Racking companies that install deep-lane pallet stores need a pallet shuttle: a low, battery-driven vehicle that runs in the rails under stored pallets, lifts one and carries it along the lane. They sell it with their racks and service it themselves. A forklift moves it between lanes, one person changes its energy pack at the lane's mouth, and a dead shuttle must come out without being dismantled. People are fenced out of working lanes, but debris and shifted goods are common.

Pallets measure 1,200 x 1,000 mm, with the long side across the lane. The rails are 1,014 mm apart between their webs. Each has a running ledge 70 mm wide and marking holes in the web 128 mm above the ledge. Stored pallets rest 220 mm above the ledge and sag up to 15 mm.

The maker builds warehouse vehicles. It has fabrication, machining, painting and assembly shops, and regular suppliers of castings, forgings, extrusions, mouldings, heat treatment, electronics and catalogue drive parts.

| Need | Target or limit |
|---|---|
| Volume | 200 a year |
| Payload | 1,500 kg |
| Pallet raised clear of the rails | at least 15 mm, within 5 s |
| Clearance over rack ties, level with the ledge | at least 4 mm |
| Length; mass | 1,150 mm; 300 kg at most |
| Speed, empty; loaded | at least 0.9; 0.7 m/s |
| Stop from loaded speed | within 0.5 m |
| Contact with anything in the lane | at most 0.1 m/s |
| Work on one charge | 8 h shift, 48 V system |
| Energy pack | 20 kg at most |
| Surroundings | -10 to +40 °C, dripping water, no hosing |
| Stop function | PL d, EN ISO 13849-1 |
| Works cost | under €9,000 |

## Design

## The height between ledge and pallet

A sagging pallet hangs 205 mm above the ledge. I set the lowered deck at 197 mm, which leaves 8 mm. To lift a pallet 15 mm clear of the rails, the deck must reach 235 mm, a stroke of 38 mm. I take 45 mm, so that tyre squeeze and play don't use up the clearance. The raised deck stands at 242 mm.

The largest loads are:

- **Lift:** 1,500 kg plus about 40 kg of decks is 15.1 kN.
- **Wheels:** about 1,760 kg in all is 440 kg on each of four wheels, or 616 kg with a service factor of 1.4.
- **One wheel at worst:** I estimate 670 kg under an off-centre pallet in a quick stop.

## Why the deck is split

A platform across the full width would need the same 40 mm beams as the decks. Their undersides would lie at 149 mm, 134 mm above the floor. The battery pack is 142 mm high, so it wouldn't fit under the platform.

Two side decks, each 168 mm wide, leave the middle open to the top. The battery lifts straight out there, and the cranks and guides stand under the decks.

## Raising both decks together

| Option | At 15.1 kN and 45 mm | Verdict |
|---|---|---|
| Four hydraulic cylinders | 3.8 kN each, 77 bar on a 25 mm bore | Needs flow dividers to stay level; oil near goods |
| Four screw jacks | 3.8 kN each | Four jacks and their cross drives cost too much |
| Two crank shafts, one motor | 15.1 kN x 22.5 mm = 340 N m | Chosen |

Each shaft has a crank at both ends. A needle follower on the crank runs in a slotted block under the deck's middle. The stroke ends at dead centre both ways, so a raised pallet doesn't load the chains or brake.

One 500 W motor drives both shafts through a 280:1 reducer and two 12B chains, 15 to 19 teeth. The reducer sets the limit: 310 N m x 19/15 x 0.98 = 385 N m. That is only 13% above the weight's 340 N m.

The cranks overhang. At the 25 mm shoulder, 3.8 kN x 47 mm gives about 115 MPa, or 175 MPa at 5.7 kN under an off-centre pallet, reversed with each lift and raised further by the keyway. The shafts are therefore 42CrMo4, with 1.5 mm fillets there. Their fatigue strength under the keyed, clamped cranks isn't shown yet and must be worked out for the off-centre load.

Two 25 mm posts guide each deck in lined bushes. The deck's inner lip is 60 mm deep, so at full lift it still reaches 3 mm below the top cover's face. No finger gap opens along the cover's sides.

## Rolling and stopping

Four bonded polyurethane wheels, 125 x 60 mm and rated 690 kg, carry the shuttle. Eight smaller wheels would double the bearings and housings for no need. A 6206 bearing (19.5 kN) at 4.3 kN lasts (19.5/4.3)³ = 93 million turns, about 36,500 km fully loaded.

I drive one axle with one motor; separate wheel motors would need one more driver and reducer.

- **Torque available:** 1.91 N m x 18.1 x 0.92 = 32 N m rated, or 510 N at the rail. The peak is 95 N m, or 1,520 N.
- **Torque needed:** at 2% rolling resistance the loaded shuttle needs 345 N.
- **Chain:** at peak it pulls 95 N m / 34.6 mm = 2.75 kN. The reducer's shaft allows 3.2 kN.

Guide rollers run 2 mm from each web, on eccentric studs that set the gauge. An M12 photocell at each end reads the rail's marking holes.

## Meeting debris slowly

The rubber contact edges stand 20 mm out and the buffers 15 mm. Those 5 mm suit a creep, not full speed. Two lane sensors at each end therefore look 25° inward, and they see an obstacle at their own height at least 0.98 m ahead. The controller then slows to 50 mm/s. A laser watches for the next stored pallet.

The stop buttons and edges act on a PL d safety relay. It orders motor braking, then removes drive torque 1 s later.

## A frame without castings

A cast frame would need large patterns and would still have to be bored. At 200 a year and under €9,000, I use laser-cut 8 mm plates that interlock by tabs and are set in a welding jig. The wheel-bearing seats are bored after welding, when distortion can no longer move them.

Take-up slots tension all three chains, so the frame needn't hold exact chain centres.

| Family | Material | Process |
|---|---|---|
| Chassis plates, gussets | S235, 8 mm | laser, weld, powder coat |
| End panels, decks | S235, 3 and 5 mm | laser, fold, powder coat |
| Deck beams | S235 box section | saw, drill |
| Axles | C45 | turn, mill keyways, grind journals |
| Lift shafts, cranks | 42CrMo4 | turn; mill |
| Slot blocks | wear steel, 450 HB | laser, mill |
| Guide blocks | 6061-T6 | saw, bore |
| Bearing housings | C45 | turn |
| Top cover, lid | 5052-H32, 3 mm | laser, powder coat |
| Cover ribs | 6063-T6 tube | saw, weld |
| Lenses | acrylic | laser, mill |
| Bumpers | EPDM | mould |
| Circuit boards | FR4 | etch, assemble |

The bumper is the only rubber moulding of our own design. Its hollow shell, rib and screw bosses can't be cut from sheet.

Motors, reducers, wheels, bearings, chains, battery, drivers, controller and sensors are catalogue parts.

## Keeping cables off the moving parts

No cable crosses a moving joint. Each axle turns inside a 55 mm tube where it crosses the electrics bay. A duct beside the battery carries the trunks, and split entries grip them at both ends. Loops behind each end panel let it be drawn off 150 mm while still plugged in.

## Building and servicing it

1. Weld, bore and coat the chassis, then glue on the fork pads.
2. Fit axles, housings and wheels.
3. Fit the lift gearmotor, the lift shafts and the travel gearmotor.
4. Close the chains and clamp on the cranks.
5. Fit guides, corner blocks and rollers.
6. Install three pre-wired plates, then the end panels built on the bench.
7. Lower each deck, screw its followers in through the side windows, and close these.
8. Fit the battery and top cover.

For a battery change, a key opens the lid. Two posts stop a pack that is put in the wrong way round.

## Check against the brief

| Target | Verdict |
|---|---|
| 200 a year | Not shown: little dedicated tooling, but the shop hours for about four a week must be worked out |
| Payload 1,500 kg | Partly missed, to be tested: wheels at 670 of 690 kg, lift at 340 of 385 N m. With the pallet on the decks' edges the lift may need 415 N m, so its reducer must be stronger |
| Rail and pallet fit | Met: 1,010 mm over the rollers, 197 mm high |
| Raised 15 mm within 5 s | Met: 22 mm before tyre squeeze and play; 180° at 50°/s is 3.6 s plus ramps |
| 4 mm over ties | Met with new tyres: 6 mm at the belly bars, of which tyre squeeze may take about 1 mm; another 1 mm of wear uses up the margin, so the wheels must be changed at 123 mm diameter, or sooner if a test under load shows more squeeze or a bowed belly |
| Length 1,150 mm | Met: 1,040 mm |
| Mass 300 kg | Estimated 260 kg, to be weighed |
| 0.9 and 0.7 m/s | Met by calculation: 1.08 and 0.8 m/s |
| Stop in 0.5 m | To be tested: 0.37 m braking + 0.08 m delay; needs grip of 0.18 at the driven wheels, more when they trail |
| Contact at 0.1 m/s | Missed for goods that hang above the lane sensors' beams and debris that lies below them; for the rest to be tested: 50 mm/s creep |
| 8 h, 48 V | To be tested: 1,536 Wh allows 192 W on average |
| Pack 20 kg | Met: 15 kg |
| Moved by forklift | To be tested: two rubber pads under the belly, 165 mm wide and 510 mm between centres, take the forks |
| -10 to +40 °C, drips | To be tested |
| PL d | To be validated |
| Dead shuttle recovered | Partly missed: it can be towed once 24 V from outside releases the travel brake, but the lift has no hand crank. Before release it must get one that can be turned from either end and holds the load when let go; its way past the electrics has to be worked out |
| €9,000 | Not costed, which must be done before release; untooled plates and the single lift motor serve it |

Of the weak spots, only the third is mine to accept:

- A pallet bearing on the decks' inner or outer edges presses each guide bush with 7.4 kN x 72 mm / 2 / 64.5 mm = 4.1 kN. At a friction of 0.1 the lift then needs about 415 N m, more than its 385 N m. It must get a reducer rated for at least 335 N m, and be tested with such a pallet before release.
- The lane sensors aren't safety rated, and they look only 35 mm above the ledge. They can miss something that hangs higher, or a loose board that lies lower. Before release, each end must get sensors that watch the shuttle's whole height; whether they can tell debris from the rack ties, 6 mm below the belly bars, and from a pallet that sags to 8 mm above the deck has to be tested. The model still lacks the stronger reducer, these sensors and the lift's hand crank.
- The sides are open under the decks, so the shuttle can't be hosed.

design.py (build123d, millimetres) builds the pieces and their assembly, and ends with product, the parts list, where each made piece names the folder of its shop programs. Its other words: bodies: what moves as one, the first standing still; joins: how the copies of a body hold; joints: a tree, each at 0 in the pose drawn; loops: pins that close a linkage; couples: gears, screws, belts and cables; rolls: how it runs on the floor; cables: drawn only; order: each copy with the way it comes from, and how far; show: about six seconds of the product at work; along: threaded on before the wire is fixed; carries: the load of its use; yearly: how many are made in a year; spec: the ratings, loads, sizes and flows of such a product; drives: what moves each axis; tools: tool points with their payload; unit: two parts of one bought reducer or screw. Part 1 of 4:

FILE: design.py
"""Two-way pallet shuttle for 1,200 x 1,000 mm pallets of 1,500 kg.

X runs across the lane, Y along it with end A at -Y, Z up from the rail ledge that the wheels run on.
"""
import math

from build123d import *


# ---------------------------------------------------------------- body
HALF_W = 500  # over the decks and the panels' ears
HALF_L = 500  # over the end panels
BODY_X = 440  # below the ears
BELLY_Z = 12  # underside of the belly, above the ledge
TOP_Z = 182
SKIN = 3  # belly, end panels and covers
PLATE = 8  # chassis plates
FLOOR_Z = BELLY_Z + SKIN
CEILING_Z = TOP_Z - SKIN
INNER_X = 318  # inboard face of the inner plates
WALL_X = 240  # inboard face of the drive wall
CROSS_Y = 417  # inboard face of the cross members
CROSS_STEP = (328, 131)  # they step down under the decks
TAB_Z, TAB_H = 90, 60  # tabs of the inner plates and the wall
CROSS_TAB_OUT = 10  # the cross members' tabs stand out of the side plates, as shoulders for the corner blocks
GUSSET, GUSSET_Z = (64, 10, 6), 66  # legs, snipe and tips; they stiffen the side plates' ends
TAB_PLAY = 0.6  # hot-rolled plate in a laser-cut slot; the welding jig places it
SEAM = 1  # round covers, lid and end panels
BAR_X, BAR_W, BAR_T = 159, 25, 6  # bars along the belly
PAD_X, PAD_W, PAD_T = 255, 165, 3  # fork pads
TOW_SLOT = (60, 10)  # a rescue hook drops through it behind each cross member
TOW_WELL, DRAIN = (70, 20), (20, 6)  # the well under it is shut off from the bay, and drains through the cross member's foot

# ---------------------------------------------------------------- end panel
PANEL_R = 3  # inside bends
PANEL_FLANGE = 24
BELLY_Y = HALF_L - PANEL_FLANGE - SEAM
EAR_Z = (76, 141)
SHOULDER_X, SHOULDER_R = 492, 8  # inside the decks' skirts
BROW = (250, 322, 100)  # the top flange's deep middle: half widths and depth
BROW_SCREWS = (-210, -70, 70, 210)
LAMP_X, LAMP_Z = 201, 85
LAMP_TOP, LAMP_BOTTOM, LAMP_H, LAMP_R = 220, 164, 36, 2.5
LAMP_STUDS = [(u, v) for u in (-70, 70) for v in (-27, 27)]
LENS_FLANGE, LENS_T, LENS_PLAY = (230, 68), 3, 0.3
BUMPER_X, BUMPER_Z = 202, 32
BUMPER_L, BUMPER_W, BUMPER_H, BUMPER_R = 255, 32, 20, 9
BUMPER_SCREWS = (-106, 0, 106)
BUMPER_WALL, BUMPER_SEAT, BUMPER_RECESS, BUMPER_BOSS, BUMPER_FOOT = 4, 8.5, 12.5, 19, 13  # the screws' heads lie deeper than the buffers' faces
BUMPER_SLEEVE, BUMPER_GRIP = (5.3, 8, 8), 0.3  # the screws clamp on these and squeeze the rubber 0.5
STRIP_T, STRIP_LEAD, STRIP_BOSS = 1, 53, 5  # contact strip; its lead leaves through a boss that lines the panel's slot
LEAD_SLOT, LEAD_PLAY = (16, 8), 0.2  # passes the strip's plug, JST XH of 4 ways, 12.3 x 5.7
DISPLAY_Z, DISPLAY_WINDOW, DISPLAY_STUD = 49, (55, 34), 38
LASER_Z, LASER_WINDOW, LASER_SCREW = 155, (55, 28), 42
LASER_BODY, LASER_SET, LASER_FIX = (54, 26, 44), 0.5, (20, 36)
LASER_TILT = 10  # upward, at the next pallet in the lane
FACE_SCREW_Z = 158
CELL_X, CELL_SCREW = 162.5, 15.5
CELL_BLOCK, CELL_BLOCK_Z = (46, 30, 12), 153
CELL_BODY, CELL_Z, CELL_FIX = (31, 20, 11), 151, (12.7, -6.5)
CELL_SLOT, CELL_GLUE = (28, 11), 0.1  # a clear window is bonded into it, flush with the top
CELL_DEPTH = SKIN + CELL_BLOCK[2] + CELL_BODY[2] / 2  # from the face to the cells' beams
BUTTON_Z, STOP_X, START_X, BUTTON_HOLE = 142, -290, -240, 22.4
PORT_X, PORT_Z, PORT_CUTOUT = 241, 143, (18, 32)
TAG_X, TAG_Z, TAG_D, TAG_RIVET = 377, 64, 68, 29
NAME_X, NAME_Z, NAME_OVAL, NAME_RIVET = 352, 139, (96, 68), 42
TAG_T, RIVET_HOLE = 1, 3.3
BUFFER_X, BUFFER_Z, BUFFER_D = 480, 91, 40
BUFFER_H = BUMPER_H - 5  # the contact edges lead the buffers by more than a stop from creep speed takes

# ---------------------------------------------------------------- lane sensors, in the notches under the ears
LANE_TOE = 25  # they look level and inward: each beam has crossed its own half of the lane 0.98 m ahead, and the other half at 1.95 m
LANE_BLOCK, LANE_BLOCK_Z, LANE_SEAT, LANE_SCREWS = (40, 44, 10), 24, (20, 15), (8, 36)  # seat and screws from the block's front
LANE_Z = LANE_BLOCK_Z + (LANE_BLOCK[2] + CELL_BODY[2]) / 2  # beam and lead
GROMMET_Y, GROMMET_HOLE, GROMMET_BORE = 441, 14, 3  # the hole passes the lead's plug, JST XH of 3 ways

# ---------------------------------------------------------------- decks
DECK_X, DECK_W, DECK_L, DECK_T, DECK_R = 416, 168, 998, 5, 5  # the lip stays clear of the top cover when a sagging pallet leans the deck inward
DECK_Z = 189  # underside
DECK_SKIRT = 50
DECK_LIP_END = 10.5  # the lip is cut back over the end panels
DECK_LIP, DECK_LIP_L = 60, 944  # at full lift it still reaches below the top cover's edge, so no gap opens for a finger
BEAM_X, BEAM_W, BEAM_H, BEAM_WALL, BEAM_R, BEAM_L = 398, 60, 40, 4, 6, 940
GRIP_W, GRIP_L = 144, 950
GRIP_SCREWS = [(u, v) for u in (-64, 64) for v in (-440, 0, 440)]
GRIP_SLOT, GRIP_GRID, GRIP_ROWS = (30, 6), (36, 46), (3, 20)  # herringbone tread
KEY_HOLE = 16  # lets a screw's head and a key through

# ---------------------------------------------------------------- running gear
AXLE_Y, WHEEL_D, WHEEL_W, WHEEL_X, TYRE_T = 350, 125, 60, 443, 8
AXLE_Z = WHEEL_D / 2
AXLE_D, SEAT_D, JOURNAL_D, WHEEL_BORE = 45, 35, 30, 28  # the sprockets of axle and lift shafts sit on SEAT_D
AXLE_NECK_X = 428  # beyond it the axles are turned down to pass the housings
AXLE_GUARD, GUARD_PLAY = (55, 2), 0.4  # a tube round each axle, right across the bay of the electrics
HUB_RECESS, HUB_IN, HUB_OUT = 84, 26, 8
HUB_RELIEF = (98, 7.5)  # the rim reaches over the housing's flange and screws
HUB_X = (WHEEL_X + HUB_IN, WHEEL_X + WHEEL_W - HUB_OUT)
END_WASHER = (42, 6)
BEARING = (30, 62, 16)  # 6206
HOUSING_D, HOUSING_FLANGE, HOUSING_FLANGE_T, HOUSING_BORE = 72, 96, 6, 46
BEARING_Z, HOUSING_NOSE, HOUSING_PCD = 4, 27, 84  # from the plate's outer face
SHIM = (50, 62, 1)  # DIN 988: two fix each right-hand bearing; the left-hand ones have none and float by as much
HOUSING_SEAT, BEARING_OUT = BEARING_Z - SHIM[2], BEARING_Z + BEARING[2]
CIRCLIP_GROOVE = (65, 2.15)  # DIN 472, 62 x 2
FIT = 0.04  # off a shaft that slips into its bore
TIGHT = 0.012  # on a journal, ground to k6
LEAD_IN = 0.5  # chamfer at the mouth of a bore
CORNER_Y = HALF_L - SKIN  # the corner blocks' face behind the panel's ear
CORNER, CORNER_Z = (55, CORNER_Y - CROSS_Y - PLATE, 30), 91
CORNER_SCREWS = (436, 468)
ROLLER_X, ROLLER_Y, ROLLER_D, ROLLER_W, ROLLER_STUD, ROLLER_ECC = 479, 452, 52, 24, 16, 1
ROLLER_STUD_L = 48
RAIL_CELL = (474, 128)

# ---------------------------------------------------------------- chains (ISO 606)
CHAIN_08B = dict(pitch=12.7, roller=8.51, inside=7.75, inner=11.3, plate=1.55, pin=4.45, wide=17, high=11.8, tooth=7.2)
CHAIN_12B = dict(pitch=19.05, roller=12.07, inside=11.68, inner=15.62, plate=1.85, pin=5.72, wide=22.7, high=16.1, tooth=11.1)
TRAVEL_CHAIN = (CHAIN_08B, 15, 17, 30)  # teeth on the motor, teeth on the shaft, links
LIFT_CHAIN = (CHAIN_12B, 15, 19, 40)
CHAIN_SLACK = 0.5  # off each distance between sprockets, so that the chain closes on a welded chassis
TAKE_UP = (-1, 6)  # the lift shafts and the travel motor slide so far in slots to tension their chains
SLIDE, SLIDE_MIDDLE = TAKE_UP[1] - TAKE_UP[0], sum(TAKE_UP) / 2
TRAVEL_CHAIN_X, LIFT_CHAIN_X = 261, (270, 298)  # their planes; each has room inboard for the clip of its connecting link


def pitch_radius(chain, teeth):
    return chain["pitch"] / 2 / math.sin(math.pi / teeth)


def chain_layout(chain, n1, n2, links):
    """Distance between the sprockets, the slant of the chain's runs in degrees, and the pitches in each run."""
    step, centres = pitch_radius(chain, n2) - pitch_radius(chain, n1), links * chain["pitch"] / 4
    for _ in range(8):
        slant = math.asin(step / centres)
        run = (links - (n1 + n2) / 2 - (n2 - n1) * slant / math.pi) / 2
        centres = run * chain["pitch"] / math.cos(slant) - CHAIN_SLACK
    return centres, math.degrees(slant), run


def driven_phase(chain, n1, n2, links):
    """Angle of a tooth gap of the driven sprocket, when one of the driver stands square to the line of centres."""
    _, slant, run = chain_layout(chain, n1, n2, links)
    return 90 + slant - (slant * n1 / 360 - run) * 360 / n2


def polar(radius, degrees, about=(0, 0)):
    return about[0] + radius * math.cos(math.radians(degrees)), about[1] + radius * math.sin(math.radians(degrees))


def four(pcd, about=(0, 0)):
    return [polar(pcd / 2, 45 + 90 * k, about) for k in range(4)]


# ---------------------------------------------------------------- drives
TRAVEL_SLOPE = -48  # from the motor down to the axle
TRAVEL_Y, TRAVEL_Z = polar(-chain_layout(*TRAVEL_CHAIN)[0], TRAVEL_SLOPE, (AXLE_Y, AXLE_Z))
TRAVEL_REDUCER = dict(d=90, long=110, pilot=68, pcd=80, screw=6, shaft=22, out=46, key=(32, 23), ratio=16)
LIFT_REDUCER = dict(d=115, long=165, pilot=80, pcd=100, screw=10, shaft=32, out=65, key=(56, 34), ratio=280)
REDUCER_COLLAR = 4  # a pinion stops on it
MOTOR_PLATE_END = 91  # the edge that the jack screw pushes
MOTOR_PLATE = [(-44, 45), (-44, 22), (-70, 22), (-70, -8), (-50, -8), (-30, -45), (24, -45), (35, -34), (MOTOR_PLATE_END, -34), (MOTOR_PLATE_END, 12), (70, 45)]  # from the reducer's axis
MOTOR_PLATE_BOLTS = [(56, 32), (76, -19), (-58, 8)]  # beside the reducer, where a spanner reaches them from above
JACK_AT, JACK_L = (WALL_X - 6, 130), 55  # the travel chain's jack screw, through the cross member
MOTOR_NOTCH = (78, 36, 12)  # in the drive wall: its width, its floor below the axis, and its corners
MOTOR_SQUARE, MOTOR_PCD, MOTOR_PILOT, MOTOR_SHAFT, MOTOR_FLANGE = 80, 90, 70, 19, 8
TRAVEL_MOTOR_L, LIFT_MOTOR_L, BRAKE_L, ENCODER_L = 95, 80, 45, 25
GLAND_UP, GLAND_OUT = 18, 50  # cable outlets on the motors' sides
KEYS = {22: (6, 6, 3.5), 25: (8, 7, 4), 28: (8, 7, 4), 32: (10, 8, 5), 35: (10, 8, 5)}  # DIN 6885: width, height, depth in the shaft
WHEEL_KEY, AXLE_KEY, CRANK_KEY, LIFT_KEY = 20, 25, 32, 45  # lengths
AXLE_HUB = (-3.6, 24.4)  # the axle sprocket's hub, from its teeth
AXLE_KEY_X = TRAVEL_CHAIN_X + 10.5
LIFT_KEY_X, LIFT_HUB = sum(LIFT_CHAIN_X) / 2, (68, 48)  # the lift sprockets' hubs: their middle; diameter and length
LIFT_SHOULDER_X = LIFT_KEY_X - LIFT_HUB[1] / 2
PINION_SCREW, AXLE_SCREW, LIFT_SCREW = -13, 15, -24  # set screws, from the teeth

# ---------------------------------------------------------------- lift
LIFT_Y = chain_layout(*LIFT_CHAIN)[0]
LIFT_X, LIFT_Z, LIFT_D = 415, 92, 40  # the slot blocks' middle; the shafts' height and diameter
LIFT_FILLET = 1.5  # at the roots of the lift shafts' shoulders, which bend to and fro with each lift; the cranks' bores are chamfered to clear it
STROKE = 45
THROW = STROKE / 2
FOLLOWER_D, FOLLOWER_W, FOLLOWER_STUD, FOLLOWER_SHANK = 32, 14, 12, 12  # KRV32: its stud is plain for that length, then M12 x 1.5
SLOT_BLOCK_W, SLOT_BLOCK_T, SLOT_BLOCK_RAIL, SLOT_PLAY, SLOT_BLOCK_SCREW = 104, 15, 9, 0.4, 35
SLOT_BLOCK_X = LIFT_X - SLOT_BLOCK_T / 2  # inboard face: each deck is lifted under its middle
CRANK_T, CRANK_BORE, CRANK_HUB, CRANK_BOSS, CRANK_BOSS_H, CRANK_GAP = 36, 25, 50, 28, 3, 4  # the gap takes the tolerances of the welded chassis
CRANK_X = SLOT_BLOCK_X - CRANK_GAP - CRANK_T  # inboard face
CRANK_LUG, CRANK_SLIT, CRANK_SCREW, CRANK_THREAD = 31, 2, (21, 10), 18  # the hub is clamped: the pinch screw's seat, and its thread below the slit's middle
# UCFL206, laid flat under the deck's lip: flange, its thickness, the bolts' pitch and holes; hub and its height; the ball seat and its height
UNIT_FLANGE, UNIT_T, UNIT_PITCH, UNIT_HOLE, UNIT_HUB, UNIT_SEAT = (148, 80), 14, 117, 16, (78, 31), (62, 18)
UNIT_RING, UNIT_RING_Z, UNIT_OUTER_W, UNIT_GRUB_Z = (39.7, 38.1), 2.1, 19, 35.2
UNIT_RING_EDGE = 1  # at each end of the inner ring's bore; the shoulder that it stops on has a fillet as large
UNIT_X = INNER_X + PLATE
BOLT_SLOT = 10.6  # holds the square neck of a carriage bolt M10; its lower edge sets the unit's height
UNIT_BUSH, UNIT_BUSH_FLANGE = (10.2, UNIT_HOLE - 0.1, 12), (28, 3)  # bore, outside and length: it fills the unit's hole round the bolt
UNIT_BUSH_TOP = UNIT_T + UNIT_BUSH_FLANGE[1]
TUG, TUG_REACH, DRAW_L = (52, 20, 16), 40, 120  # a block on each unit's outer bolt, drawn by a screw through the cross member
DRAW_X = UNIT_X + UNIT_BUSH_TOP + TUG[2] / 2
POST_Y, POST_D, POST_L = 105, 25, 170
GUIDE, GUIDE_Z, BUSH_D, BUSH_L, BUSH_FLANGE = (60, 60, 78), 105, 28, 16.5, (35, 1.5)
GUIDE_SCREWS = [(u, v) for u in (-20, 20) for v in (-21, 21)]
SWITCH_R, FLAG_T, FLAG_W, FLAG_GAP, FLAG_SCREWS = 41, 8, 20, 2, [(-26, 0), (26, 0)]
FLAG_RING, FLAG_REACH = 65, 46  # it turns right round inside its own chain
SIDE_WINDOW_PLAY, INNER_WINDOW, AXLE_HOLE, LIFT_SLOT = 3, 120, AXLE_GUARD[0] + GUARD_PLAY, 46

# ---------------------------------------------------------------- covers
COVER_X = 328
COVER_SCREWS = (-390, -195, 0, 195, 390)
RIB, RIB_WALL, RIB_PLAY = 20, 2, 2  # square tube under the top cover; it ends just short of the plates that carry the cover
CROSS_RIB_Y, LONG_RIB_X = (-382, -270, 232, 382), (-86, 45)
CROSS_RIB, LONG_RIB = (RIB_PLAY - INNER_X, WALL_X - RIB_PLAY), (CROSS_RIB_Y[1] + RIB / 2, CROSS_RIB_Y[2] - RIB / 2)  # from and to
SEAM_SEAL = (9, 1.2, 0.9)  # T profile in the seams to the end panels: its head's width and thickness, and its stem
SIDE_COVER, SIDE_COVER_Z, SIDE_COVER_T, WHEEL_GAP = (596, 114), 85, 2, 2.5  # it comes off under the deck's skirt and between the wheels
SIDE_COVER_SCREWS = [(s * u, v) for u, v in ((276, -49), (290, 49)) for s in (-1, 0, 1)]
WINDOW_COVER, WINDOW_SCREWS = (150, 134), [(-68, 0), (68, 0)]
BATTERY_X, BATTERY, BATTERY_SKID = -208, (190, 380, 142), 12
HATCH_W, HATCH_Y, HATCH_R = 205, (-235, 200), 5
HATCH_FRAME_W, HATCH_FRAME_Y, HATCH_FRAME_T = 218, (-257, 221), 5  # under the cover, all round the hatch
GASKET_W, GASKET_T, GASKET_REBATE = 6, 3, 2  # foam in the frame's rebate; the locked lid squeezes it by a third
HINGE_X, HINGE_SIZE, HINGE_PITCH, HINGE_T, HINGE_BARREL, HINGE_PIN, HINGE_SINK = 55, 50, 30, 6, 13, 6, 10.6
HINGE_Y = HATCH_Y[1] - SEAM / 2
LOCK_Y, PULL_CUTOUT, PULL_Y, PULL_DEPTH = -200, (90, 28), -150, 16
HOLD_DOWN, HOLD_DOWN_SEAT = (25, 21, 20), 5.6  # rubber feet under the lid keep the battery on its connector
HOLD_DOWNS = [(u, v) for u in (-70, 70) for v in (-160, 160)]
LEDGE, LEDGE_LAP, LEDGE_SCREW = (120, 30, 8), 8, (45, -4)
LEDGE_Y = HATCH_Y[0] + LEDGE_LAP - LEDGE[1] / 2

# ---------------------------------------------------------------- electrics
SHEET, SHEET_R = 2, 2  # sheet fittings and their inside bends
TRAY_H, TRAY_PLAY, TRAY_SIDE_L, PLUG_WELD = 36, 1, 200, 10
TRAY_FLARE = (6, 30)  # its rim leads the battery in: width, and angle from the upright
TRAY_WELDS = [(u, v) for u in (-45, 45) for v in (-150, 0, 150)]
SOCKET, SOCKET_AT, SOCKET_STUD = (50, 44, 24), (70, 126), 30  # battery connector, from the tray's middle
KEY_POST, KEY_POST_TIP, KEY_BORE = (12, 51), (6, 6), 16  # taller than the connector's pins: a battery that is put in the wrong way round lands on these
KEY_POSTS = [(78, SOCKET_AT[1] + s * 46) for s in (-1, 1)]
STUD_FLANGE, STUD_HOLE, SPACER, LAMP_SPACER, PCB_T = 1, 7, 10, 15, 1.6
MOUNT_L, MOUNT_T, MOUNT_X, MOUNT_EDGE = 300, 4, 80, 8  # the mounting plates lie across two bars
MOUNTS = {"IO": (-280, 80), "control": (-129, 126), "power": (129, 126)}  # middle and width, along the lane
MOUNT_BAR, MOUNT_BAR_Y, MOUNT_BAR_THREAD = (8, 10), (-336, 198), 5.5  # flat bar on edge
MOUNT_Z = FLOOR_Z + MOUNT_BAR[1] + MOUNT_T  # the plates' top
DIN_L, DIN_H, DIN_SCREWS = 290, 7.5, (-110, 110)  # TS 35 rail
CONTROL_FUSE = dict(x=-122.5, w=18, long=80, step=42, high=62)
CONVERTER = dict(x=-78.5, w=70, long=90, step=35, high=55)
SAFETY_RELAY = dict(x=-21, w=45, long=99, step=85, high=110)
PLC = dict(x=66.5, w=130, long=100, step=55, high=75)
END_CLAMP = dict(w=9, long=46, step=25, high=34)
END_CLAMP_X = (-136, 136)
DRIVER, DRIVER_SCREW, DRIVER_AT = (140, 34, 90), 77, [(55, -25), (55, 27)]  # lift, travel
PRECHARGE, PRECHARGE_SCREW, PRECHARGE_AT = (28, 16, 15), 20, (-72, -2.5)
BRAKE_RESISTOR, RESISTOR_SCREW, RESISTOR_AT = (140, 40, 20), 77, (118, 155)  # on the drive wall, which takes its heat
CONTACTOR, CONTACTOR_SCREW, CONTACTOR_AT = (52, 38, 56), 33, (-72, 30)
POWER_BLOCK, POWER_BLOCK_SCREW = (24, 56, 26), 35
FUSE_AT, MINUS_AT = (-127, 0), (-72, -28)
POST_PITCH, POST_H = 28, 10  # M6 terminal posts
RADIO, RADIO_X, RADIO_SCREW = (70, 56, 26), 108, 33
ANTENNA_AT, BUZZER_AT = (188, -350), (70, -350)
DUCT_X, DUCT_Z, DUCT_W, DUCT_H, DUCT_TAB, DUCT_SETBACK, DUCT_SCREW = -93, 119, 30, 22, 26, 30, 16
DUCT_TIE, DUCT_TIES = 5, (92, 9)  # holes for cable ties: pitch and count
ENTRY, ENTRY_Z, ENTRY_SCREW = (72, 30, 12), 137, 29  # a split frame at each end of the duct grips the cables
ENTRY_CUTOUT = (46, 18)  # passes the trunk's plug, Micro-Fit of 22 ways, 34 x 11, and an RJ45 plug
ENTRY_BORES = {"trunk": (6, 7), "data": (-6, 5)}  # place and diameter
BOARD_CORNER, BOARD_HOLE = 3, 5
IO_BOARD, IO_X, STANDOFF = (200, 80), -33, (7, 8, 8)  # the stand-offs' flats, stud and thread
IO_HOLES = [(u, v) for u in (-93, 0, 93) for v in (-33, 33)]
IO_PLUGS = {"supply": (-26, 29), "safety": (22, 24), "PLC": (62, 22), "radio": (72, -29), "buzzer": (40, -16), "end A": (-26, -27), "end B": (-65, -27),
            "travel brake": (-85, -17), "down": (-85, -6), "up": (-85, 5), "lift brake": (-85, 16), "battery": (-62, 30)}
END_BOARD, END_BOARD_Z = (150, 56), 103
END_STUDS = [(u, v) for u in (-68, 68) for v in (-21, 21)]
END_PLUGS = {"trunk": (0, 0), "laser": (0, 17), "cell 1": (13, 17), "cell 2": (-13, 17), "stop": (30, 17), "start": (48, 17), "rescue": (-48, 17), "rail": (54, 0),
             "lamp 1": (48, -21), "lamp 2": (-48, -21), "bumper 1": (26, -21), "bumper 2": (-26, -21), "display": (0, -21), "lane 1": (66, 0), "lane 2": (-66, 0)}
LAMP_BOARD, LAMP_PLUG = (210, 68), (70, 13)

# ---------------------------------------------------------------- threads
PITCH = {3: 0.5, 4: 0.7, 5: 0.8, 6: 1, 8: 1.25, 10: 1.5, 12: 1.75}
TAP_DRILL = {3: 2.5, 4: 3.3, 5: 4.2, 6: 5, 8: 6.8, 10: 8.5}
CLEAR = {3: 3.4, 4: 4.5, 5: 5.5, 6: 6.6, 8: 9, 10: 11}
CLINCH_HOLE = {4: 5.4, 5: 6.4, 6: 8.7}
SENSOR_THREAD = (12, 1)  # M12 x 1
SINK = {4: 9, 5: 11.2, 6: 13.5, 8: 18}  # ISO 10642
CAP_COUNTERBORE = 14  # for ISO 4762 M8
EDGE_THREAD, BLOCK_THREAD = 10, 19  # depths of blind threads: M4; M6 and M8

UP = (Align.CENTER, Align.CENTER, Align.MIN)
DOWN = (Align.CENTER, Align.CENTER, Align.MAX)
FLIP = Rot(0, 180, 0)

# hole patterns of the chassis plates, along the plate and above the ledge
AXLES = [(AXLE_Y, AXLE_Z), (-AXLE_Y, AXLE_Z)]  # driven, idler
LIFT_SHAFTS = [(-LIFT_Y, LIFT_Z), (LIFT_Y, LIFT_Z)]  # A, B
WHEEL_TAPS = [p for c in AXLES for p in four(HOUSING_PCD, c)]
LIFT_SLOTS = [(s * (LIFT_Y + SLIDE_MIDDLE), LIFT_Z) for s in (-1, 1)]
UNIT_BOLTS = [(s * UNIT_PITCH / 2, 0) for s in (-1, 1)]
LANE_BLOCK_TAPS = [(s * (CORNER_Y - y), LANE_BLOCK_Z) for s in (-1, 1) for y in LANE_SCREWS]
GROMMET_HOLES = [(s * GROMMET_Y, LANE_Z) for s in (-1, 1)]
CORNER_TAPS = [(s * y, CORNER_Z) for s in (-1, 1) for y in CORNER_SCREWS]
SIDE_COVER_TAPS = [(u, SIDE_COVER_Z + v) for u, v in SIDE_COVER_SCREWS]
WINDOW_TAPS = [(u, LIFT_Z + v) for u, v in WINDOW_SCREWS]
GUIDE_HOLES = [(s * POST_Y + u, GUIDE_Z + v) for s in (-1, 1) for u, v in GUIDE_SCREWS]
MOTOR_PLATE_TAPS = [(TRAVEL_Y + u, TRAVEL_Z + v) for u, v in MOTOR_PLATE_BOLTS]
LIFT_HOLES = four(LIFT_REDUCER["pcd"], (0, LIFT_Z))
SWITCH_TAPS = [(-LIFT_Y, LIFT_Z + s * SWITCH_R) for s in (1, -1)]  # up, down
RESISTOR_TAPS = [(RESISTOR_AT[0] + s * RESISTOR_SCREW, RESISTOR_AT[1]) for s in (-1, 1)]
JIG_HOLES = [(y, 150) for y in (-385, -150, 150, 385)]  # hold the drive wall on the machine and in the welding jig
DUCT_HOLE = (DUCT_X, DUCT_Z - DUCT_SCREW)
ENTRY_TAPS = [(DUCT_X + s * ENTRY_SCREW, ENTRY_Z) for s in (-1, 1)]
DRAW_HOLES = [(s * DRAW_X, LIFT_Z) for s in (1, -1)]
# and of the end panel, across it and above the ledge
BUMPER_HOLES = [(s * BUMPER_X + u, BUMPER_Z) for s in (-1, 1) for u in BUMPER_SCREWS]
FACE_HOLES = [(x, FACE_SCREW_Z) for x in (-LASER_SCREW, LASER_SCREW, *(s * CELL_X + t * CELL_SCREW for s in (-1, 1) for t in (-1, 1)))]
RIVET_HOLES = [(s * TAG_X + t * TAG_RIVET, TAG_Z) for s in (-1, 1) for t in (-1, 1)] + [(NAME_X + t * NAME_RIVET, NAME_Z) for t in (-1, 1)]
LEAD_HOLES = [(s * (BUMPER_X - STRIP_LEAD), BUMPER_Z) for s in (-1, 1)]
# and of the deck beam, the hatch, the mounting bars and their plates
SLOT_BLOCK_HOLES = [y + t * SLOT_BLOCK_SCREW for y, _ in LIFT_SLOTS for t in (-1, 1)]
HINGE_HOLES = [s * HINGE_X + t * HINGE_PITCH / 2 for s in (-1, 1) for t in (-1, 1)]
HATCH_HOLES = {5: [(u, HINGE_Y + HINGE_PITCH / 2) for u in HINGE_HOLES], 4: [(s * LEDGE_SCREW[0], LEDGE_Y + LEDGE_SCREW[1]) for s in (-1, 1)]}
MOUNT_BAR_TAPS = [y + s * (width / 2 - MOUNT_EDGE) for y, width in MOUNTS.values() for s in (-1, 1)]
DIN_TAPS = [(u, 0) for u in DIN_SCREWS]
STANDOFF_TAPS = [(IO_X + u, v) for u, v in IO_HOLES]
RADIO_TAPS = [(RADIO_X, s * RADIO_SCREW) for s in (-1, 1)]
POWER_TAPS = ([(u + s * DRIVER_SCREW, v) for u, v in DRIVER_AT for s in (-1, 1)] + [(CONTACTOR_AT[0] + s * CONTACTOR_SCREW, CONTACTOR_AT[1]) for s in (-1, 1)]
              + [(FUSE_AT[0], FUSE_AT[1] + s * POWER_BLOCK_SCREW) for s in (-1, 1)] + [(MINUS_AT[0] + s * POWER_BLOCK_SCREW, MINUS_AT[1]) for s in (-1, 1)]
              + [(PRECHARGE_AT[0] + s * PRECHARGE_SCREW, PRECHARGE_AT[1]) for s in (-1, 1)])


# ================================================================ features that recur
def across(x, y, z):
    """A place whose z points across the lane (+X) and whose y points up."""
    return Plane((x, y, z), x_dir=(0, 1, 0), z_dir=(1, 0, 0)).location


def along(x, y, z):
    """A place whose z points toward end A (-Y) and whose y points up."""
    return Plane((x, y, z), x_dir=(1, 0, 0), z_dir=(0, -1, 0)).location


def up(z):
    return Pos(0, 0, z)


def holes(d, places):
    """Holes right through the part in hand."""
    with Locations(*places):
        Hole(d / 2)


def sunk_holes(screw, places):
    with Locations(*places):
        CounterSinkHole(CLEAR[screw] / 2, SINK[screw] / 2, counter_sink_angle=90)


def bores(d, places, lead=LEAD_IN):
    """Through bores with a lead-in at each place."""
    with Locations(*places):
        CounterSinkHole(d / 2, d / 2 + lead, counter_sink_angle=90)


def drill_depth(screw, depth):
    return depth + 3 * PITCH[screw]


def blind_threads(screw, depth, places):
    """Tapped holes that end in the drill's point."""
    core, deep = TAP_DRILL[screw] / 2, drill_depth(screw, depth)
    with Locations(*places):
        Cylinder(screw / 2, depth, align=DOWN, mode=Mode.SUBTRACT)
        Cylinder(core, deep, align=DOWN, mode=Mode.SUBTRACT)
        with Locations((0, 0, -deep)):
            Cone(0, core, core / math.tan(math.radians(59)), align=DOWN, mode=Mode.SUBTRACT)


def turned(outline):
    """Revolves (diameter, z) corners about Z into the part in hand."""
    with BuildSketch(Plane.XZ) as section:
        Polygon(*[(d / 2, z) for d, z in outline], align=None)
    revolve(section.sketch, axis=Axis.Z)


def key_floor(shaft, z=0):
    """Where a key lies in the +y side of a shaft along Z."""
    return Plane((0, shaft / 2 - KEYS[shaft][2], z), x_dir=(0, 0, 1), z_dir=(0, 1, 0)).location


def keyseat(shaft, length, z):
    with BuildSketch(key_floor(shaft, z)) as seat:
        SlotOverall(length, KEYS[shaft][0])
    extrude(seat.sketch, amount=shaft, mode=Mode.SUBTRACT)


def key_top(shaft):
    return shaft / 2 - KEYS[shaft][2] + KEYS[shaft][1]


def keyway_floor(shaft):
    return key_top(shaft) + 0.3


def keyway(shaft):
    """The keyway through a hub, on its +y side."""
    Box(KEYS[shaft][0], keyway_floor(shaft), 200, align=(Align.CENTER, Align.MIN, Align.CENTER), mode=Mode.SUBTRACT)


def radial_thread(screw, z, reach):
    """A set screw's hole, from the axis toward +y."""
    with Locations(Location((0, 0, z), (-90, 0, 0))):
        Cylinder(screw / 2, reach, align=UP, mode=Mode.SUBTRACT)


def folded(corners, t, r, plane):
    """The section of a sheet, t thick, that lies to the left of a line through its corners; r is the inside radius of its bends."""
    points = [Vector(*p) for p in corners]
    left = [(b - a).normalized().rotate(Axis.Z, 90) for a, b in zip(points, points[1:])]
    across_sheet = [left[0], *((a + b) / (1 + a.dot(b)) for a, b in zip(left, left[1:])), left[-1]]
    other = [p + way * t for p, way in zip(points, across_sheet)]
    bends = [(p, q) if a.cross(b).Z > 0 else (q, p) for p, q, a, b in zip(points[1:], other[1:], left, left[1:])]  # outside and inside corner
    with BuildSketch(plane) as section:
        Polygon(*points, *other[::-1], align=None)
        for side, radius in enumerate((r + t, r)):
            fillet([v for v in section.vertices() if any((Vector(v) - bend[side]).length < 1e-6 for bend in bends)], radius)
    return section.sketch


def trapezoid(play=0.0):
    """Outline of a lamp, less a play all round."""
    with BuildSketch() as lamp:
        Polygon((-LAMP_BOTTOM / 2, -LAMP_H / 2), (LAMP_BOTTOM / 2, -LAMP_H / 2), (LAMP_TOP / 2, LAMP_H / 2), (-LAMP_TOP / 2, LAMP_H / 2), align=None)
        fillet(lamp.vertices(), LAMP_R)
        if play:
            offset(amount=-play)
    return lamp.sketch


def unit_outline(play=0.0, travel=0.0):
    """The oval flange of a bearing unit, with a play all round and lengthened by its travel."""
    middle, end, reach = UNIT_FLANGE[1] / 2 + play, (UNIT_FLANGE[0] - UNIT_PITCH) / 2 + play, (UNIT_PITCH + travel) / 2
    slant = math.degrees(math.acos((middle - end) / reach))
    with BuildSketch() as outline:
        with BuildLine():
            CenterArc((0, 0), middle, slant, 180 - 2 * slant)
            CenterArc((0, 0), middle, 180 + slant, 180 - 2 * slant)
            for turn in (0, 180):
                CenterArc(polar(reach, turn), end, turn - slant, 2 * slant)
                for angle in (turn - slant, turn + slant):
                    Line(polar(middle, angle), polar(end, angle, polar(reach, turn)))
        make_face()
    return outline.sketch


def hatch_outline(inset=0.0):
    """The battery's hatch, about x = 0, less an inset all round."""
    with BuildSketch() as outline:
        with Locations((0, sum(HATCH_Y) / 2)):
            RectangleRounded(HATCH_W - 2 * inset, HATCH_Y[1] - HATCH_Y[0] - 2 * inset, max(HATCH_R - inset, 2))
    return outline.sketch


def flat_plate(size, t, radius, d, places):
    """A rectangle with round corners and one size of hole."""
    with BuildPart() as plate:
        with BuildSketch():
            RectangleRounded(*size, radius)
        extrude(amount=t)
        holes(d, places)
    return plate.part


# ================================================================ chassis: a weldment of tabbed plates
def make_side_plate():
    window = unit_outline(SIDE_WINDOW_PLAY, SLIDE)
    with BuildPart() as plate:
        with BuildSketch() as outline:
            with Locations((0, (FLOOR_Z + CEILING_Z) / 2)):
                Rectangle(2 * (HALF_L - SKIN), CEILING_Z - FLOOR_Z - 2 * SEAM)  # its ends slip between the end panels' flanges
                chamfer(outline.vertices(), PANEL_R)
                Rectangle(2 * BELLY_Y, CEILING_Z - FLOOR_Z)
            with Locations(*[(s * (CROSS_Y + PLATE / 2), CORNER_Z) for s in (-1, 1)]):
                Rectangle(PLATE + TAB_PLAY, CORNER[2] + TAB_PLAY, mode=Mode.SUBTRACT)
            with Locations(*LIFT_SLOTS):  # shafts, bearing units, cranks and followers go in here; with the deck up, a socket reaches both nuts of the unit
                add(window, mode=Mode.SUBTRACT)
        extrude(amount=PLATE)
        bores(HOUSING_D, [(u, v, PLATE) for u, v in AXLES])
        holes(6, WHEEL_TAPS)
        holes(KEY_HOLE, LIFT_HOLES + WINDOW_TAPS)
        holes(8, CORNER_TAPS)
        holes(4, SIDE_COVER_TAPS + LANE_BLOCK_TAPS)
        holes(GROMMET_HOLE, GROMMET_HOLES)
        holes(SENSOR_THREAD[0], [RAIL_CELL])
        holes(CLEAR[8], GUIDE_HOLES)  # the blocks are set to the posts, then tightened
    return plate.part


def tabbed_outline():
    """Outline of a plate that stands between the cross members, with the slots for the lift shafts."""
    with BuildSketch() as outline:
        with Locations((0, (FLOOR_Z + CEILING_Z) / 2)):
            Rectangle(2 * CROSS_Y, CEILING_Z - FLOOR_Z)
        with Locations((0, TAB_Z)):
            Rectangle(2 * (CROSS_Y + PLATE), TAB_H)
        with Locations(*LIFT_SLOTS):
            SlotCenterToCenter(SLIDE, LIFT_SLOT, mode=Mode.SUBTRACT)
    return outline.sketch


def make_inner_plate():
    outline = tabbed_outline()
    with BuildPart() as plate:
        with BuildSketch():
            add(outline)
            with Locations(*LIFT_SLOTS), Locations(*UNIT_BOLTS):
                RectangleRounded(BOLT_SLOT + SLIDE, BOLT_SLOT, 0.5, mode=Mode.SUBTRACT)
        extrude(amount=PLATE)
        holes(AXLE_HOLE, AXLES)
        holes(INNER_WINDOW, [(0, LIFT_Z)])  # the double sprocket and chain B's connecting link go in here
        holes(4, WINDOW_TAPS)
        blind_threads(4, EDGE_THREAD, [Location((u, CEILING_Z, PLATE / 2), (-90, 0, 0)) for u in COVER_SCREWS])
    return plate.part


def make_drive_wall():
    outline = tabbed_outline()
    with BuildPart() as wall:
        with BuildSketch():
            add(outline)
            with Locations((TRAVEL_Y, TRAVEL_Z - MOTOR_NOTCH[1])):  # the travel gearmotor drops in with its pinion on
                RectangleRounded(MOTOR_NOTCH[0], CEILING_Z, MOTOR_NOTCH[2], align=(Align.CENTER, Align.MIN), mode=Mode.SUBTRACT)
        extrude(amount=PLATE)
        holes(8, MOTOR_PLATE_TAPS)
        holes(4, RESISTOR_TAPS)
        bores(LIFT_REDUCER["pilot"], [Pos(0, LIFT_Z) * FLIP])
        holes(CLEAR[LIFT_REDUCER["screw"]], LIFT_HOLES)
        holes(AXLE_HOLE, AXLES)
        holes(SENSOR_THREAD[0], SWITCH_TAPS)
        holes(CLEAR[6], JIG_HOLES)
    return wall.part


def make_motor_plate():
    """Carries the travel reducer, and slides on the drive wall along the chain's line of centres."""
    with BuildPart() as plate:
        with BuildSketch() as outline:
            Polygon(*MOTOR_PLATE, align=None)
            fillet(outline.vertices(), 6)
            with Locations(*[polar(SLIDE_MIDDLE, TRAVEL_SLOPE, bolt) for bolt in MOTOR_PLATE_BOLTS]):
                SlotCenterToCenter(SLIDE, CLEAR[8], rotation=TRAVEL_SLOPE, mode=Mode.SUBTRACT)
        extrude(amount=PLATE)
        holes(TRAVEL_REDUCER["pilot"] + 0.3, [(0, 0)])
        holes(CLEAR[TRAVEL_REDUCER["screw"]], four(TRAVEL_REDUCER["pcd"]))
    return plate.part


def make_gusset():
    leg, snipe, tip = GUSSET
    with BuildPart() as gusset:
        with BuildSketch():
            Polygon((snipe, 0), (leg, 0), (leg, tip), (tip, leg), (0, leg), (0, snipe), align=None)
        extrude(amount=PLATE)
    return gusset.part


def make_cross_member():
    with BuildPart() as member:
        with BuildSketch():
            with Locations((0, FLOOR_Z)):
                Rectangle(2 * CROSS_STEP[0], CEILING_Z - FLOOR_Z, align=(Align.CENTER, Align.MIN))
                Rectangle(2 * (BODY_X - PLATE), CROSS_STEP[1] - FLOOR_Z, align=(Align.CENTER, Align.MIN))
            with Locations((0, CORNER_Z)):
                Rectangle(2 * (BODY_X + CROSS_TAB_OUT), CORNER[2])
            with Locations(*[(x, TAB_Z) for x in (-INNER_X - PLATE / 2, WALL_X + PLATE / 2, INNER_X + PLATE / 2)]):
                Rectangle(PLATE + TAB_PLAY, TAB_H + TAB_PLAY, mode=Mode.SUBTRACT)
            with Locations((DUCT_X, ENTRY_Z)):
                RectangleRounded(*ENTRY_CUTOUT, 3, mode=Mode.SUBTRACT)
            with Locations((0, FLOOR_Z)):
                RectangleRounded(DRAIN[0], 2 * DRAIN[1], 3, mode=Mode.SUBTRACT)
        extrude(amount=PLATE)
        holes(4, [DUCT_HOLE, *ENTRY_TAPS])
        holes(CLEAR[8], DRAW_HOLES)
        holes(8, [JACK_AT])
        blind_threads(4, EDGE_THREAD, [Location((x, CEILING_Z, PLATE / 2), (-90, 0, 0)) for x in BROW_SCREWS])
    return member.part


GUARD_X = (-INNER_X - PLATE, WALL_X + PLATE)  # through the left inner plate and the drive wall


def make_axle_guard():
    """No cable can touch the axle that turns inside it."""
    return make_ring(AXLE_GUARD[0] - 2 * AXLE_GUARD[1], AXLE_GUARD[0], GUARD_X[1] - GUARD_X[0])


def make_tow_well():
    """A channel that stands on the belly, with its edges on the cross member, y = 0."""
    half, deep = TOW_WELL[0] / 2, TOW_WELL[1]
    with BuildPart() as well:
        extrude(folded([(half, 0), (half, deep), (-half, deep), (-half, 0)], SHEET, SHEET_R, Plane.XY), amount=CEILING_Z - FLOOR_Z - SEAM / 2, dir=(0, 0, 1))
    return well.part


def make_belly_plate():
    with BuildPart() as belly:
        with BuildSketch():
            Rectangle(2 * BODY_X, 2 * BELLY_Y)
        extrude(amount=SKIN)
    return belly.part


def make_belly_bar():
    with BuildPart() as bar:
        with BuildSketch(Plane.XZ):
            Rectangle(BAR_W, BAR_T)
        extrude(amount=BELLY_Y, both=True)
    return bar.part


def make_mounting_bar():
    """Stiffens the belly and carries the plates of the electrics."""
    start, end = MOUNT_BAR_Y
    with BuildPart() as bar:
        with Locations((0, (start + end) / 2)):
            Box(MOUNT_BAR[0], end - start, MOUNT_BAR[1], align=UP)
        blind_threads(4, MOUNT_BAR_THREAD, [(0, y, MOUNT_BAR[1]) for y in MOUNT_BAR_TAPS])
    return bar.part


def make_fork_pad():
    with BuildPart() as pad:
        with BuildSketch():
            RectangleRounded(PAD_W, 2 * BELLY_Y, 2)
        extrude(amount=PAD_T)
    return pad.part


def make_side_cover():
    with BuildPart() as cover:
        with BuildSketch() as outline:
            Rectangle(*SIDE_COVER)
            with Locations(*[(y, z - SIDE_COVER_Z) for y, z in AXLES]):
                Circle(WHEEL_D / 2 + WHEEL_GAP, mode=Mode.SUBTRACT)
            fillet(outline.vertices(), 5)
        extrude(amount=SIDE_COVER_T)
        holes(CLEAR[4], SIDE_COVER_SCREWS)
        holes(KEY_HOLE, [(u, v - SIDE_COVER_Z) for u, v in GUIDE_HOLES])
    return cover.part


def make_window_cover():
    """Keeps fingers and splinters from the chains and the battery while the decks are up."""
    return flat_plate(WINDOW_COVER, SIDE_COVER_T, 8, CLEAR[4], WINDOW_SCREWS)


# ================================================================ end panel and what it carries
def make_end_panel():
    """Its face lies on y = 0 and its flanges point to +y; z is the height above the ledge."""
    narrow, wide, deep = BROW
    lamp = trapezoid()
    with BuildPart() as panel:
        extrude(folded([(deep, TOP_Z), (0, TOP_Z), (0, BELLY_Z), (PANEL_FLANGE, BELLY_Z)], SKIN, PANEL_R, Plane.YZ), amount=HALF_W, both=True)
        with BuildSketch(Plane.XZ):  # the stepped outline
            with Locations((0, BELLY_Z)):
                Rectangle(2 * BODY_X, TOP_Z - BELLY_Z, align=(Align.CENTER, Align.MIN))
            with Locations((0, EAR_Z[0])):
                RectangleRounded(2 * SHOULDER_X, CEILING_Z - PANEL_R - EAR_Z[0], SHOULDER_R, align=(Align.CENTER, Align.MIN))  # its corners are rounded up to the bend
                Rectangle(2 * (SHOULDER_X - SHOULDER_R), TOP_Z - EAR_Z[0], align=(Align.CENTER, Align.MIN))
            with Locations((0, sum(EAR_Z) / 2)):
                RectangleRounded(2 * HALF_W, EAR_Z[1] - EAR_Z[0], 4)
        extrude(amount=-deep, mode=Mode.INTERSECT)
        with BuildSketch(Plane.XY.offset(CEILING_Z)):  # the top flange narrows toward the decks
            Polygon((wide, PANEL_FLANGE), (HALF_W, PANEL_FLANGE), (HALF_W, deep), (narrow, deep), align=None)
            mirror(about=Plane.YZ)
            with Locations(*[(s * CELL_X, CELL_DEPTH) for s in (-1, 1)]):
                SlotOverall(*CELL_SLOT)
            with Locations(*[(x, HALF_L - CROSS_Y - PLATE / 2) for x in BROW_SCREWS]):
                SlotCenterToCenter(2 * SEAM, CLEAR[4], rotation=90)
            with Locations((0, HALF_L - CROSS_Y + TOW_SLOT[1] / 2)):
                RectangleRounded(*TOW_SLOT, 2)
        extrude(amount=SKIN, mode=Mode.SUBTRACT)
        with BuildSketch(Plane.XZ):  # openings in the face
            with Locations((-LAMP_X, LAMP_Z), (LAMP_X, LAMP_Z)):
                add(lamp)
            for at, size in (((0, DISPLAY_Z), DISPLAY_WINDOW), ((0, LASER_Z), LASER_WINDOW), ((PORT_X, PORT_Z), PORT_CUTOUT)):
                with Locations(at):
                    RectangleRounded(*size, 1)
            for d, places in ((BUTTON_HOLE, [(STOP_X, BUTTON_Z), (START_X, BUTTON_Z)]), (CLEAR[8], [(-BUFFER_X, BUFFER_Z), (BUFFER_X, BUFFER_Z)]),
                              (CLEAR[6], FACE_HOLES), (RIVET_HOLE, RIVET_HOLES), (CLINCH_HOLE[5], BUMPER_HOLES)):
                with Locations(*places):
                    Circle(d / 2)
            with Locations(*LEAD_HOLES):
                SlotOverall(*LEAD_SLOT)
        extrude(amount=-SKIN, mode=Mode.SUBTRACT)
    return panel.part


def make_lens():
    """The trapezoid fills the panel's opening; the flange lies behind it."""
    boss = trapezoid(LENS_PLAY)
    with BuildPart() as lens:
        with BuildSketch():
            RectangleRounded(*LENS_FLANGE, 5)
        extrude(amount=-LENS_T)
        extrude(boss, amount=SKIN)
        holes(STUD_HOLE, LAMP_STUDS)
    return lens.part


def bumper_outside():
    with BuildPart() as bumper:
        with BuildSketch():
            SlotOverall(BUMPER_L, BUMPER_W)
        extrude(amount=BUMPER_H)
        fillet(bumper.edges().group_by(Axis.Z)[-1], BUMPER_R)
        with Locations(*[(u, 0, BUMPER_H) for u in BUMPER_SCREWS]):
            CounterBoreHole((BUMPER_SLEEVE[1] - BUMPER_GRIP) / 2, BUMPER_RECESS / 2, BUMPER_H - BUMPER_SEAT)
    return bumper.part

def make_bumper():
    """A rubber shell whose rib presses the contact strip when it is hit."""
    shell = bumper_outside()
    with BuildPart() as hollow:
        with BuildSketch():
            SlotOverall(BUMPER_L - 2 * BUMPER_WALL, BUMPER_W - 2 * BUMPER_WALL)
        extrude(amount=BUMPER_H - BUMPER_WALL)
        fillet(hollow.edges().group_by(Axis.Z)[-1], BUMPER_R - BUMPER_WALL)
        with Locations(*[(u, 0) for u in BUMPER_SCREWS]):
            Cylinder(BUMPER_FOOT / 2, BUMPER_H, align=UP, mode=Mode.SUBTRACT)  # the bosses' feet stand on the panel, through the strip
            with Locations((0, 0, STRIP_T + 1)):
                Cylinder(BUMPER_BOSS / 2, BUMPER_H, align=UP, mode=Mode.SUBTRACT)
        with Locations((0, 0, STRIP_T + 1)):
            Box(BUMPER_SCREWS[-1] - BUMPER_SCREWS[0], BUMPER_WALL, BUMPER_H, align=UP, mode=Mode.SUBTRACT)
    with BuildPart() as bumper:
        add(shell)
        add(hollow.part, mode=Mode.SUBTRACT)
    return bumper.part


def make_round_tag():
    with BuildPart() as tag:
        with BuildSketch():
            Circle(TAG_D / 2)
        extrude(amount=TAG_T)
        holes(RIVET_HOLE, [(-TAG_RIVET, 0), (TAG_RIVET, 0)])
    return tag.part


def make_nameplate():
    with BuildPart() as plate:
        with BuildSketch():
            Ellipse(NAME_OVAL[0] / 2, NAME_OVAL[1] / 2)
        extrude(amount=TAG_T)
        holes(RIVET_HOLE, [(-NAME_RIVET, 0), (NAME_RIVET, 0)])
    return plate.part


LASER_EAR_Z = FACE_SCREW_Z - LASER_Z + LASER_BODY[1] / 2  # the ears' nuts, above the shelf
LASER_EARS = [Rot(LASER_TILT, 0, 0) * along(s * LASER_SCREW, 0, LASER_EAR_Z) for s in (-1, 1)]


def make_laser_bracket():
    """A shelf with its top on z = 0, and two ears that lean forward from y = 0: against the panel, they tilt the shelf."""
    ear, corner = polar(LASER_EAR_Z + 10, 90 + LASER_TILT), (SKIN * math.tan(math.radians(LASER_TILT)), -SKIN)
    with BuildPart() as bracket:
        extrude(folded([ear, corner, (LASER_BODY[2], -SKIN)], SKIN, PANEL_R, Plane.YZ), amount=LASER_SCREW + 10, both=True)
        Box(2 * (LASER_SCREW - 11), 2 * (SKIN + PANEL_R + 2), 80, mode=Mode.SUBTRACT)
        holes(CLINCH_HOLE[6], LASER_EARS)
        holes(CLINCH_HOLE[4], [(s * LASER_FIX[0], LASER_FIX[1]) for s in (-1, 1)])
    return bracket.part


CELL_BLOCK_TAPS = {6: [(s * CELL_SCREW, FACE_SCREW_Z - CELL_BLOCK_Z) for s in (-1, 1)], 3: [(s * CELL_FIX[0], CELL_Z + CELL_FIX[1] - CELL_BLOCK_Z) for s in (-1, 1)]}


def make_photocell_block():
    with BuildPart() as block:
        Box(*CELL_BLOCK, align=UP)
        for screw, places in CELL_BLOCK_TAPS.items():
            holes(screw, places)
    return block.part


def make_cell_window():
    with BuildPart() as window:
        with BuildSketch():
            SlotOverall(*(size - 2 * CELL_GLUE for size in CELL_SLOT))
        extrude(amount=SKIN)
    return window.part


LANE_TAPS = [(Pos(*LANE_SEAT) * Rot(0, 0, 180 - LANE_TOE) * Pos(s * CELL_FIX[0], CELL_FIX[1])).position for s in (-1, 1)]


def make_lane_block():
    """The face on the side plate is x = 0 and the front y = 0; turned over, it serves the other hand."""
    with BuildPart() as block:
        Box(*LANE_BLOCK, align=(Align.MIN, Align.MIN, Align.CENTER))
        holes(CLEAR[4], [across(0, y, 0) for y in LANE_SCREWS])
        holes(3, LANE_TAPS)
    return block.part


def make_lamp_board():
    return flat_plate(LAMP_BOARD, PCB_T, BOARD_CORNER, BOARD_HOLE, LAMP_STUDS)


def make_end_board():
    return flat_plate(END_BOARD, PCB_T, BOARD_CORNER, BOARD_HOLE, END_STUDS)


def make_io_board():
    return flat_plate(IO_BOARD, PCB_T, BOARD_CORNER, BOARD_HOLE, IO_HOLES)


# ================================================================ decks and lift
def make_deck():
    """Its underside lies on z = 0; the skirt is at +x."""
    half = DECK_W / 2
    with BuildPart() as deck:
        extrude(folded([(half, DECK_T - DECK_SKIRT), (half, DECK_T), (-half, DECK_T), (-half, DECK_T - DECK_LIP)], DECK_T, DECK_R, Plane.XZ), amount=DECK_L / 2, both=True)
        with Locations(*[(-half, s * DECK_L / 2, DECK_T - DECK_LIP_END) for s in (-1, 1)]):
            Box(4 * DECK_T, DECK_L - DECK_LIP_L, DECK_LIP, align=DOWN, mode=Mode.SUBTRACT)
        holes(KEY_HOLE, [(LIFT_X - DECK_X, y) for y in SLOT_BLOCK_HOLES])
        sunk_holes(6, [(BEAM_X - DECK_X, s * POST_Y, DECK_T) for s in (-1, 1)])
        holes(4, GRIP_SCREWS)
    return deck.part


BEAM_SCREWS = [(LIFT_X - BEAM_X, y) for y in SLOT_BLOCK_HOLES]


def make_deck_beam():
    with BuildPart() as beam:
        with BuildSketch(Plane.XZ):
            RectangleRounded(BEAM_W, BEAM_H, BEAM_R)
            RectangleRounded(BEAM_W - 2 * BEAM_WALL, BEAM_H - 2 * BEAM_WALL, BEAM_R - BEAM_WALL, mode=Mode.SUBTRACT)
        extrude(amount=BEAM_L / 2, both=True)
        holes(POST_D, [(0, -POST_Y), (0, POST_Y)])
        holes(CLEAR[8], BEAM_SCREWS)
        with Locations(*BEAM_SCREWS):
            Cylinder(KEY_HOLE / 2, BEAM_H, align=UP, mode=Mode.SUBTRACT)
    return beam.part


def make_grip_plate():
    columns, rows = GRIP_ROWS
    with BuildPart() as plate:
        with BuildSketch():
            RectangleRounded(GRIP_W, GRIP_L, 6)
            with Locations(*[Location(((i - (columns - 1) / 2) * GRIP_GRID[0], (k - (rows - 1) / 2) * GRIP_GRID[1], 0), (0, 0, 45 if (i + k) % 2 else -45)) for i in range(columns) for k in range(rows)]):
                SlotOverall(*GRIP_SLOT, mode=Mode.SUBTRACT)
        extrude(amount=SKIN)
        sunk_holes(4, [(u, v, SKIN) for u, v in GRIP_SCREWS])
    return plate.part


SLOT_BLOCK_TOP = DECK_Z - BEAM_H - (LIFT_Z - THROW)  # above the follower's axis
SLOT_BLOCK_FOOT = FOLLOWER_D / 2 + SLOT_BLOCK_RAIL  # below it
SLOT_SIZE = (STROKE + SLIDE + 2, FOLLOWER_D + SLOT_PLAY)


def make_slot_block():
    """At mid take-up the follower's axis is z; the slot's upper face rests on it. The round foot leaves the way to the unit's nuts open."""
    with BuildPart() as block:
        with BuildSketch() as outline:
            with Locations((0, SLOT_BLOCK_TOP)):
                Rectangle(SLOT_BLOCK_W, SLOT_BLOCK_TOP + SLOT_BLOCK_FOOT, align=(Align.CENTER, Align.MAX))
            fillet(outline.vertices().group_by(Axis.Y)[0], SLOT_BLOCK_FOOT)
            with Locations((0, -SLOT_PLAY / 2)):
                SlotCenterToCenter(*SLOT_SIZE, mode=Mode.SUBTRACT)
        extrude(amount=SLOT_BLOCK_T)
        blind_threads(8, BLOCK_THREAD, [Location((s * SLOT_BLOCK_SCREW, SLOT_BLOCK_TOP, SLOT_BLOCK_T / 2), (-90, 0, 0)) for s in (-1, 1)])
    return block.part


def crank_outline():
    """Hub and arm, with a lug for the pinch screw at +x."""
    slope, hub = math.degrees(math.asin((CRANK_HUB - CRANK_BOSS) / 2 / THROW)), CRANK_HUB / 2
    shoulder, waist, heel = polar(hub, 180 + slope), polar(CRANK_BOSS / 2, 180 + slope, (0, -THROW)), polar(CRANK_BOSS / 2, -45, (0, -THROW))
    with BuildSketch() as outline:
        with BuildLine():
            ThreePointArc((0, hub), (-hub, 0), shoulder)
            Line(shoulder, waist)
            ThreePointArc(waist, (0, -THROW - CRANK_BOSS / 2), heel)
            Polyline(heel, (CRANK_LUG, heel[1] + CRANK_LUG - heel[0]), (CRANK_LUG, hub), (0, hub))
        make_face()
        fillet(outline.vertices().group_by(Axis.X)[-1], 2)
    return outline.sketch


PINCH_SCREW = Location((*CRANK_SCREW, CRANK_T / 2), (-90, 0, 0))


def make_crank():
    with BuildPart() as crank:
        extrude(crank_outline(), amount=CRANK_T)
        with Locations((0, -THROW, CRANK_T)):
            Cylinder(CRANK_BOSS / 2, CRANK_BOSS_H, align=UP)  # the follower's seat
        bores(CRANK_BORE, [FLIP], LIFT_FILLET)
        keyway(CRANK_BORE)
        holes(FOLLOWER_STUD, [(0, -THROW)])  # reamed for the follower's shank, tapped behind it
        with Locations(PINCH_SCREW):
            Cylinder(CAP_COUNTERBORE / 2, CRANK_HUB, align=UP, mode=Mode.SUBTRACT)
            Cylinder(CLEAR[8] / 2, CRANK_SCREW[1], align=DOWN, mode=Mode.SUBTRACT)
            Cylinder(4, CRANK_SCREW[1] + CRANK_THREAD, align=DOWN, mode=Mode.SUBTRACT)
            Hole(TAP_DRILL[8] / 2)
        Box(CRANK_LUG, CRANK_SLIT, CRANK_T, align=(Align.MIN, Align.CENTER, Align.MIN), mode=Mode.SUBTRACT)
    return crank.part


def shaft_end(tip, d, *steps):
    """(diameter, z) corners of a shaft's end, from its tip in to its body; steps lists the place of each shoulder and the diameter behind it."""
    corners = [(d - 2, tip), (d, tip - 1)]
    for z, behind in steps:
        corners += [(corners[-1][0], z), (behind - 1, z), (behind, z - 0.5)]
    return corners


AXLE_TIP = (HUB_X[1] - 1, WHEEL_BORE - FIT, (HUB_X[0] - 1, JOURNAL_D + TIGHT), (BODY_X + BEARING_Z, SEAT_D - FIT))
AXLE_END = shaft_end(*AXLE_TIP, (AXLE_NECK_X, AXLE_D))
AXLE_SPROCKET_END = shaft_end(*AXLE_TIP, (TRAVEL_CHAIN_X + AXLE_HUB[0], AXLE_D))
LIFT_TIP = (CRANK_X + CRANK_T - 0.5, CRANK_BORE - FIT, (CRANK_X, JOURNAL_D - FIT))
LIFT_END = shaft_end(*LIFT_TIP, (UNIT_X + UNIT_RING_Z - 1.5 - LIFT_FILLET, LIFT_D))  # short of the left-hand unit: the right-hand one places the shaft
LIFT_SPROCKET_END = shaft_end(*LIFT_TIP, (UNIT_X + UNIT_RING_Z, SEAT_D - FIT), (LIFT_SHOULDER_X, LIFT_D))
LIFT_ROOTS = {LIFT_END[2]: LIFT_FILLET, LIFT_END[5]: LIFT_FILLET, LIFT_SPROCKET_END[5]: UNIT_RING_EDGE}  # fillets: behind both cranks, the left-hand and the right-hand unit
WHEEL_KEY_X = sum(HUB_X) / 2 - 1
CRANK_KEY_X = CRANK_X + CRANK_T / 2


def shaft_outline(left, right):
    return [(0, -left[0][1]), *[(d, -z) for d, z in left], *right[::-1], (0, right[0][1])]


def make_lift_shaft():
    with BuildPart() as shaft:
        turned(shaft_outline(LIFT_END, LIFT_SPROCKET_END))
        for (d, z), radius in LIFT_ROOTS.items():
            fillet([e for e in shaft.edges().filter_by(GeomType.CIRCLE) if math.isclose(2 * e.radius, d) and math.isclose(abs(e.arc_center.Z), z)], radius)
        keyseat(SEAT_D, LIFT_KEY, LIFT_KEY_X)
        for s in (-1, 1):
            keyseat(CRANK_BORE, CRANK_KEY, s * CRANK_KEY_X)
    return shaft.part


def make_lift_flag():
    """It is screwed to the hub of shaft A's sprocket, at the far end from the travel chain."""
    with BuildPart() as flag:
        with BuildSketch() as outline:
            Circle(FLAG_RING / 2)
            Rectangle(FLAG_W, FLAG_REACH, align=(Align.CENTER, Align.MAX))
            fillet([v for v in outline.vertices() if v.Y < -1], 3)
            Circle(LIFT_D / 2 + 0.15, mode=Mode.SUBTRACT)
            Rectangle(KEYS[SEAT_D][0] + 1, key_top(SEAT_D) + 1, align=(Align.CENTER, Align.MIN), mode=Mode.SUBTRACT)  # lets the sprocket's key pass
        extrude(amount=FLAG_T)
        sunk_holes(4, [(u, v, FLAG_T) for u, v in FLAG_SCREWS])
    return flag.part


UNIT_BUSH_L = UNIT_BUSH_FLANGE[1] + UNIT_BUSH[2]
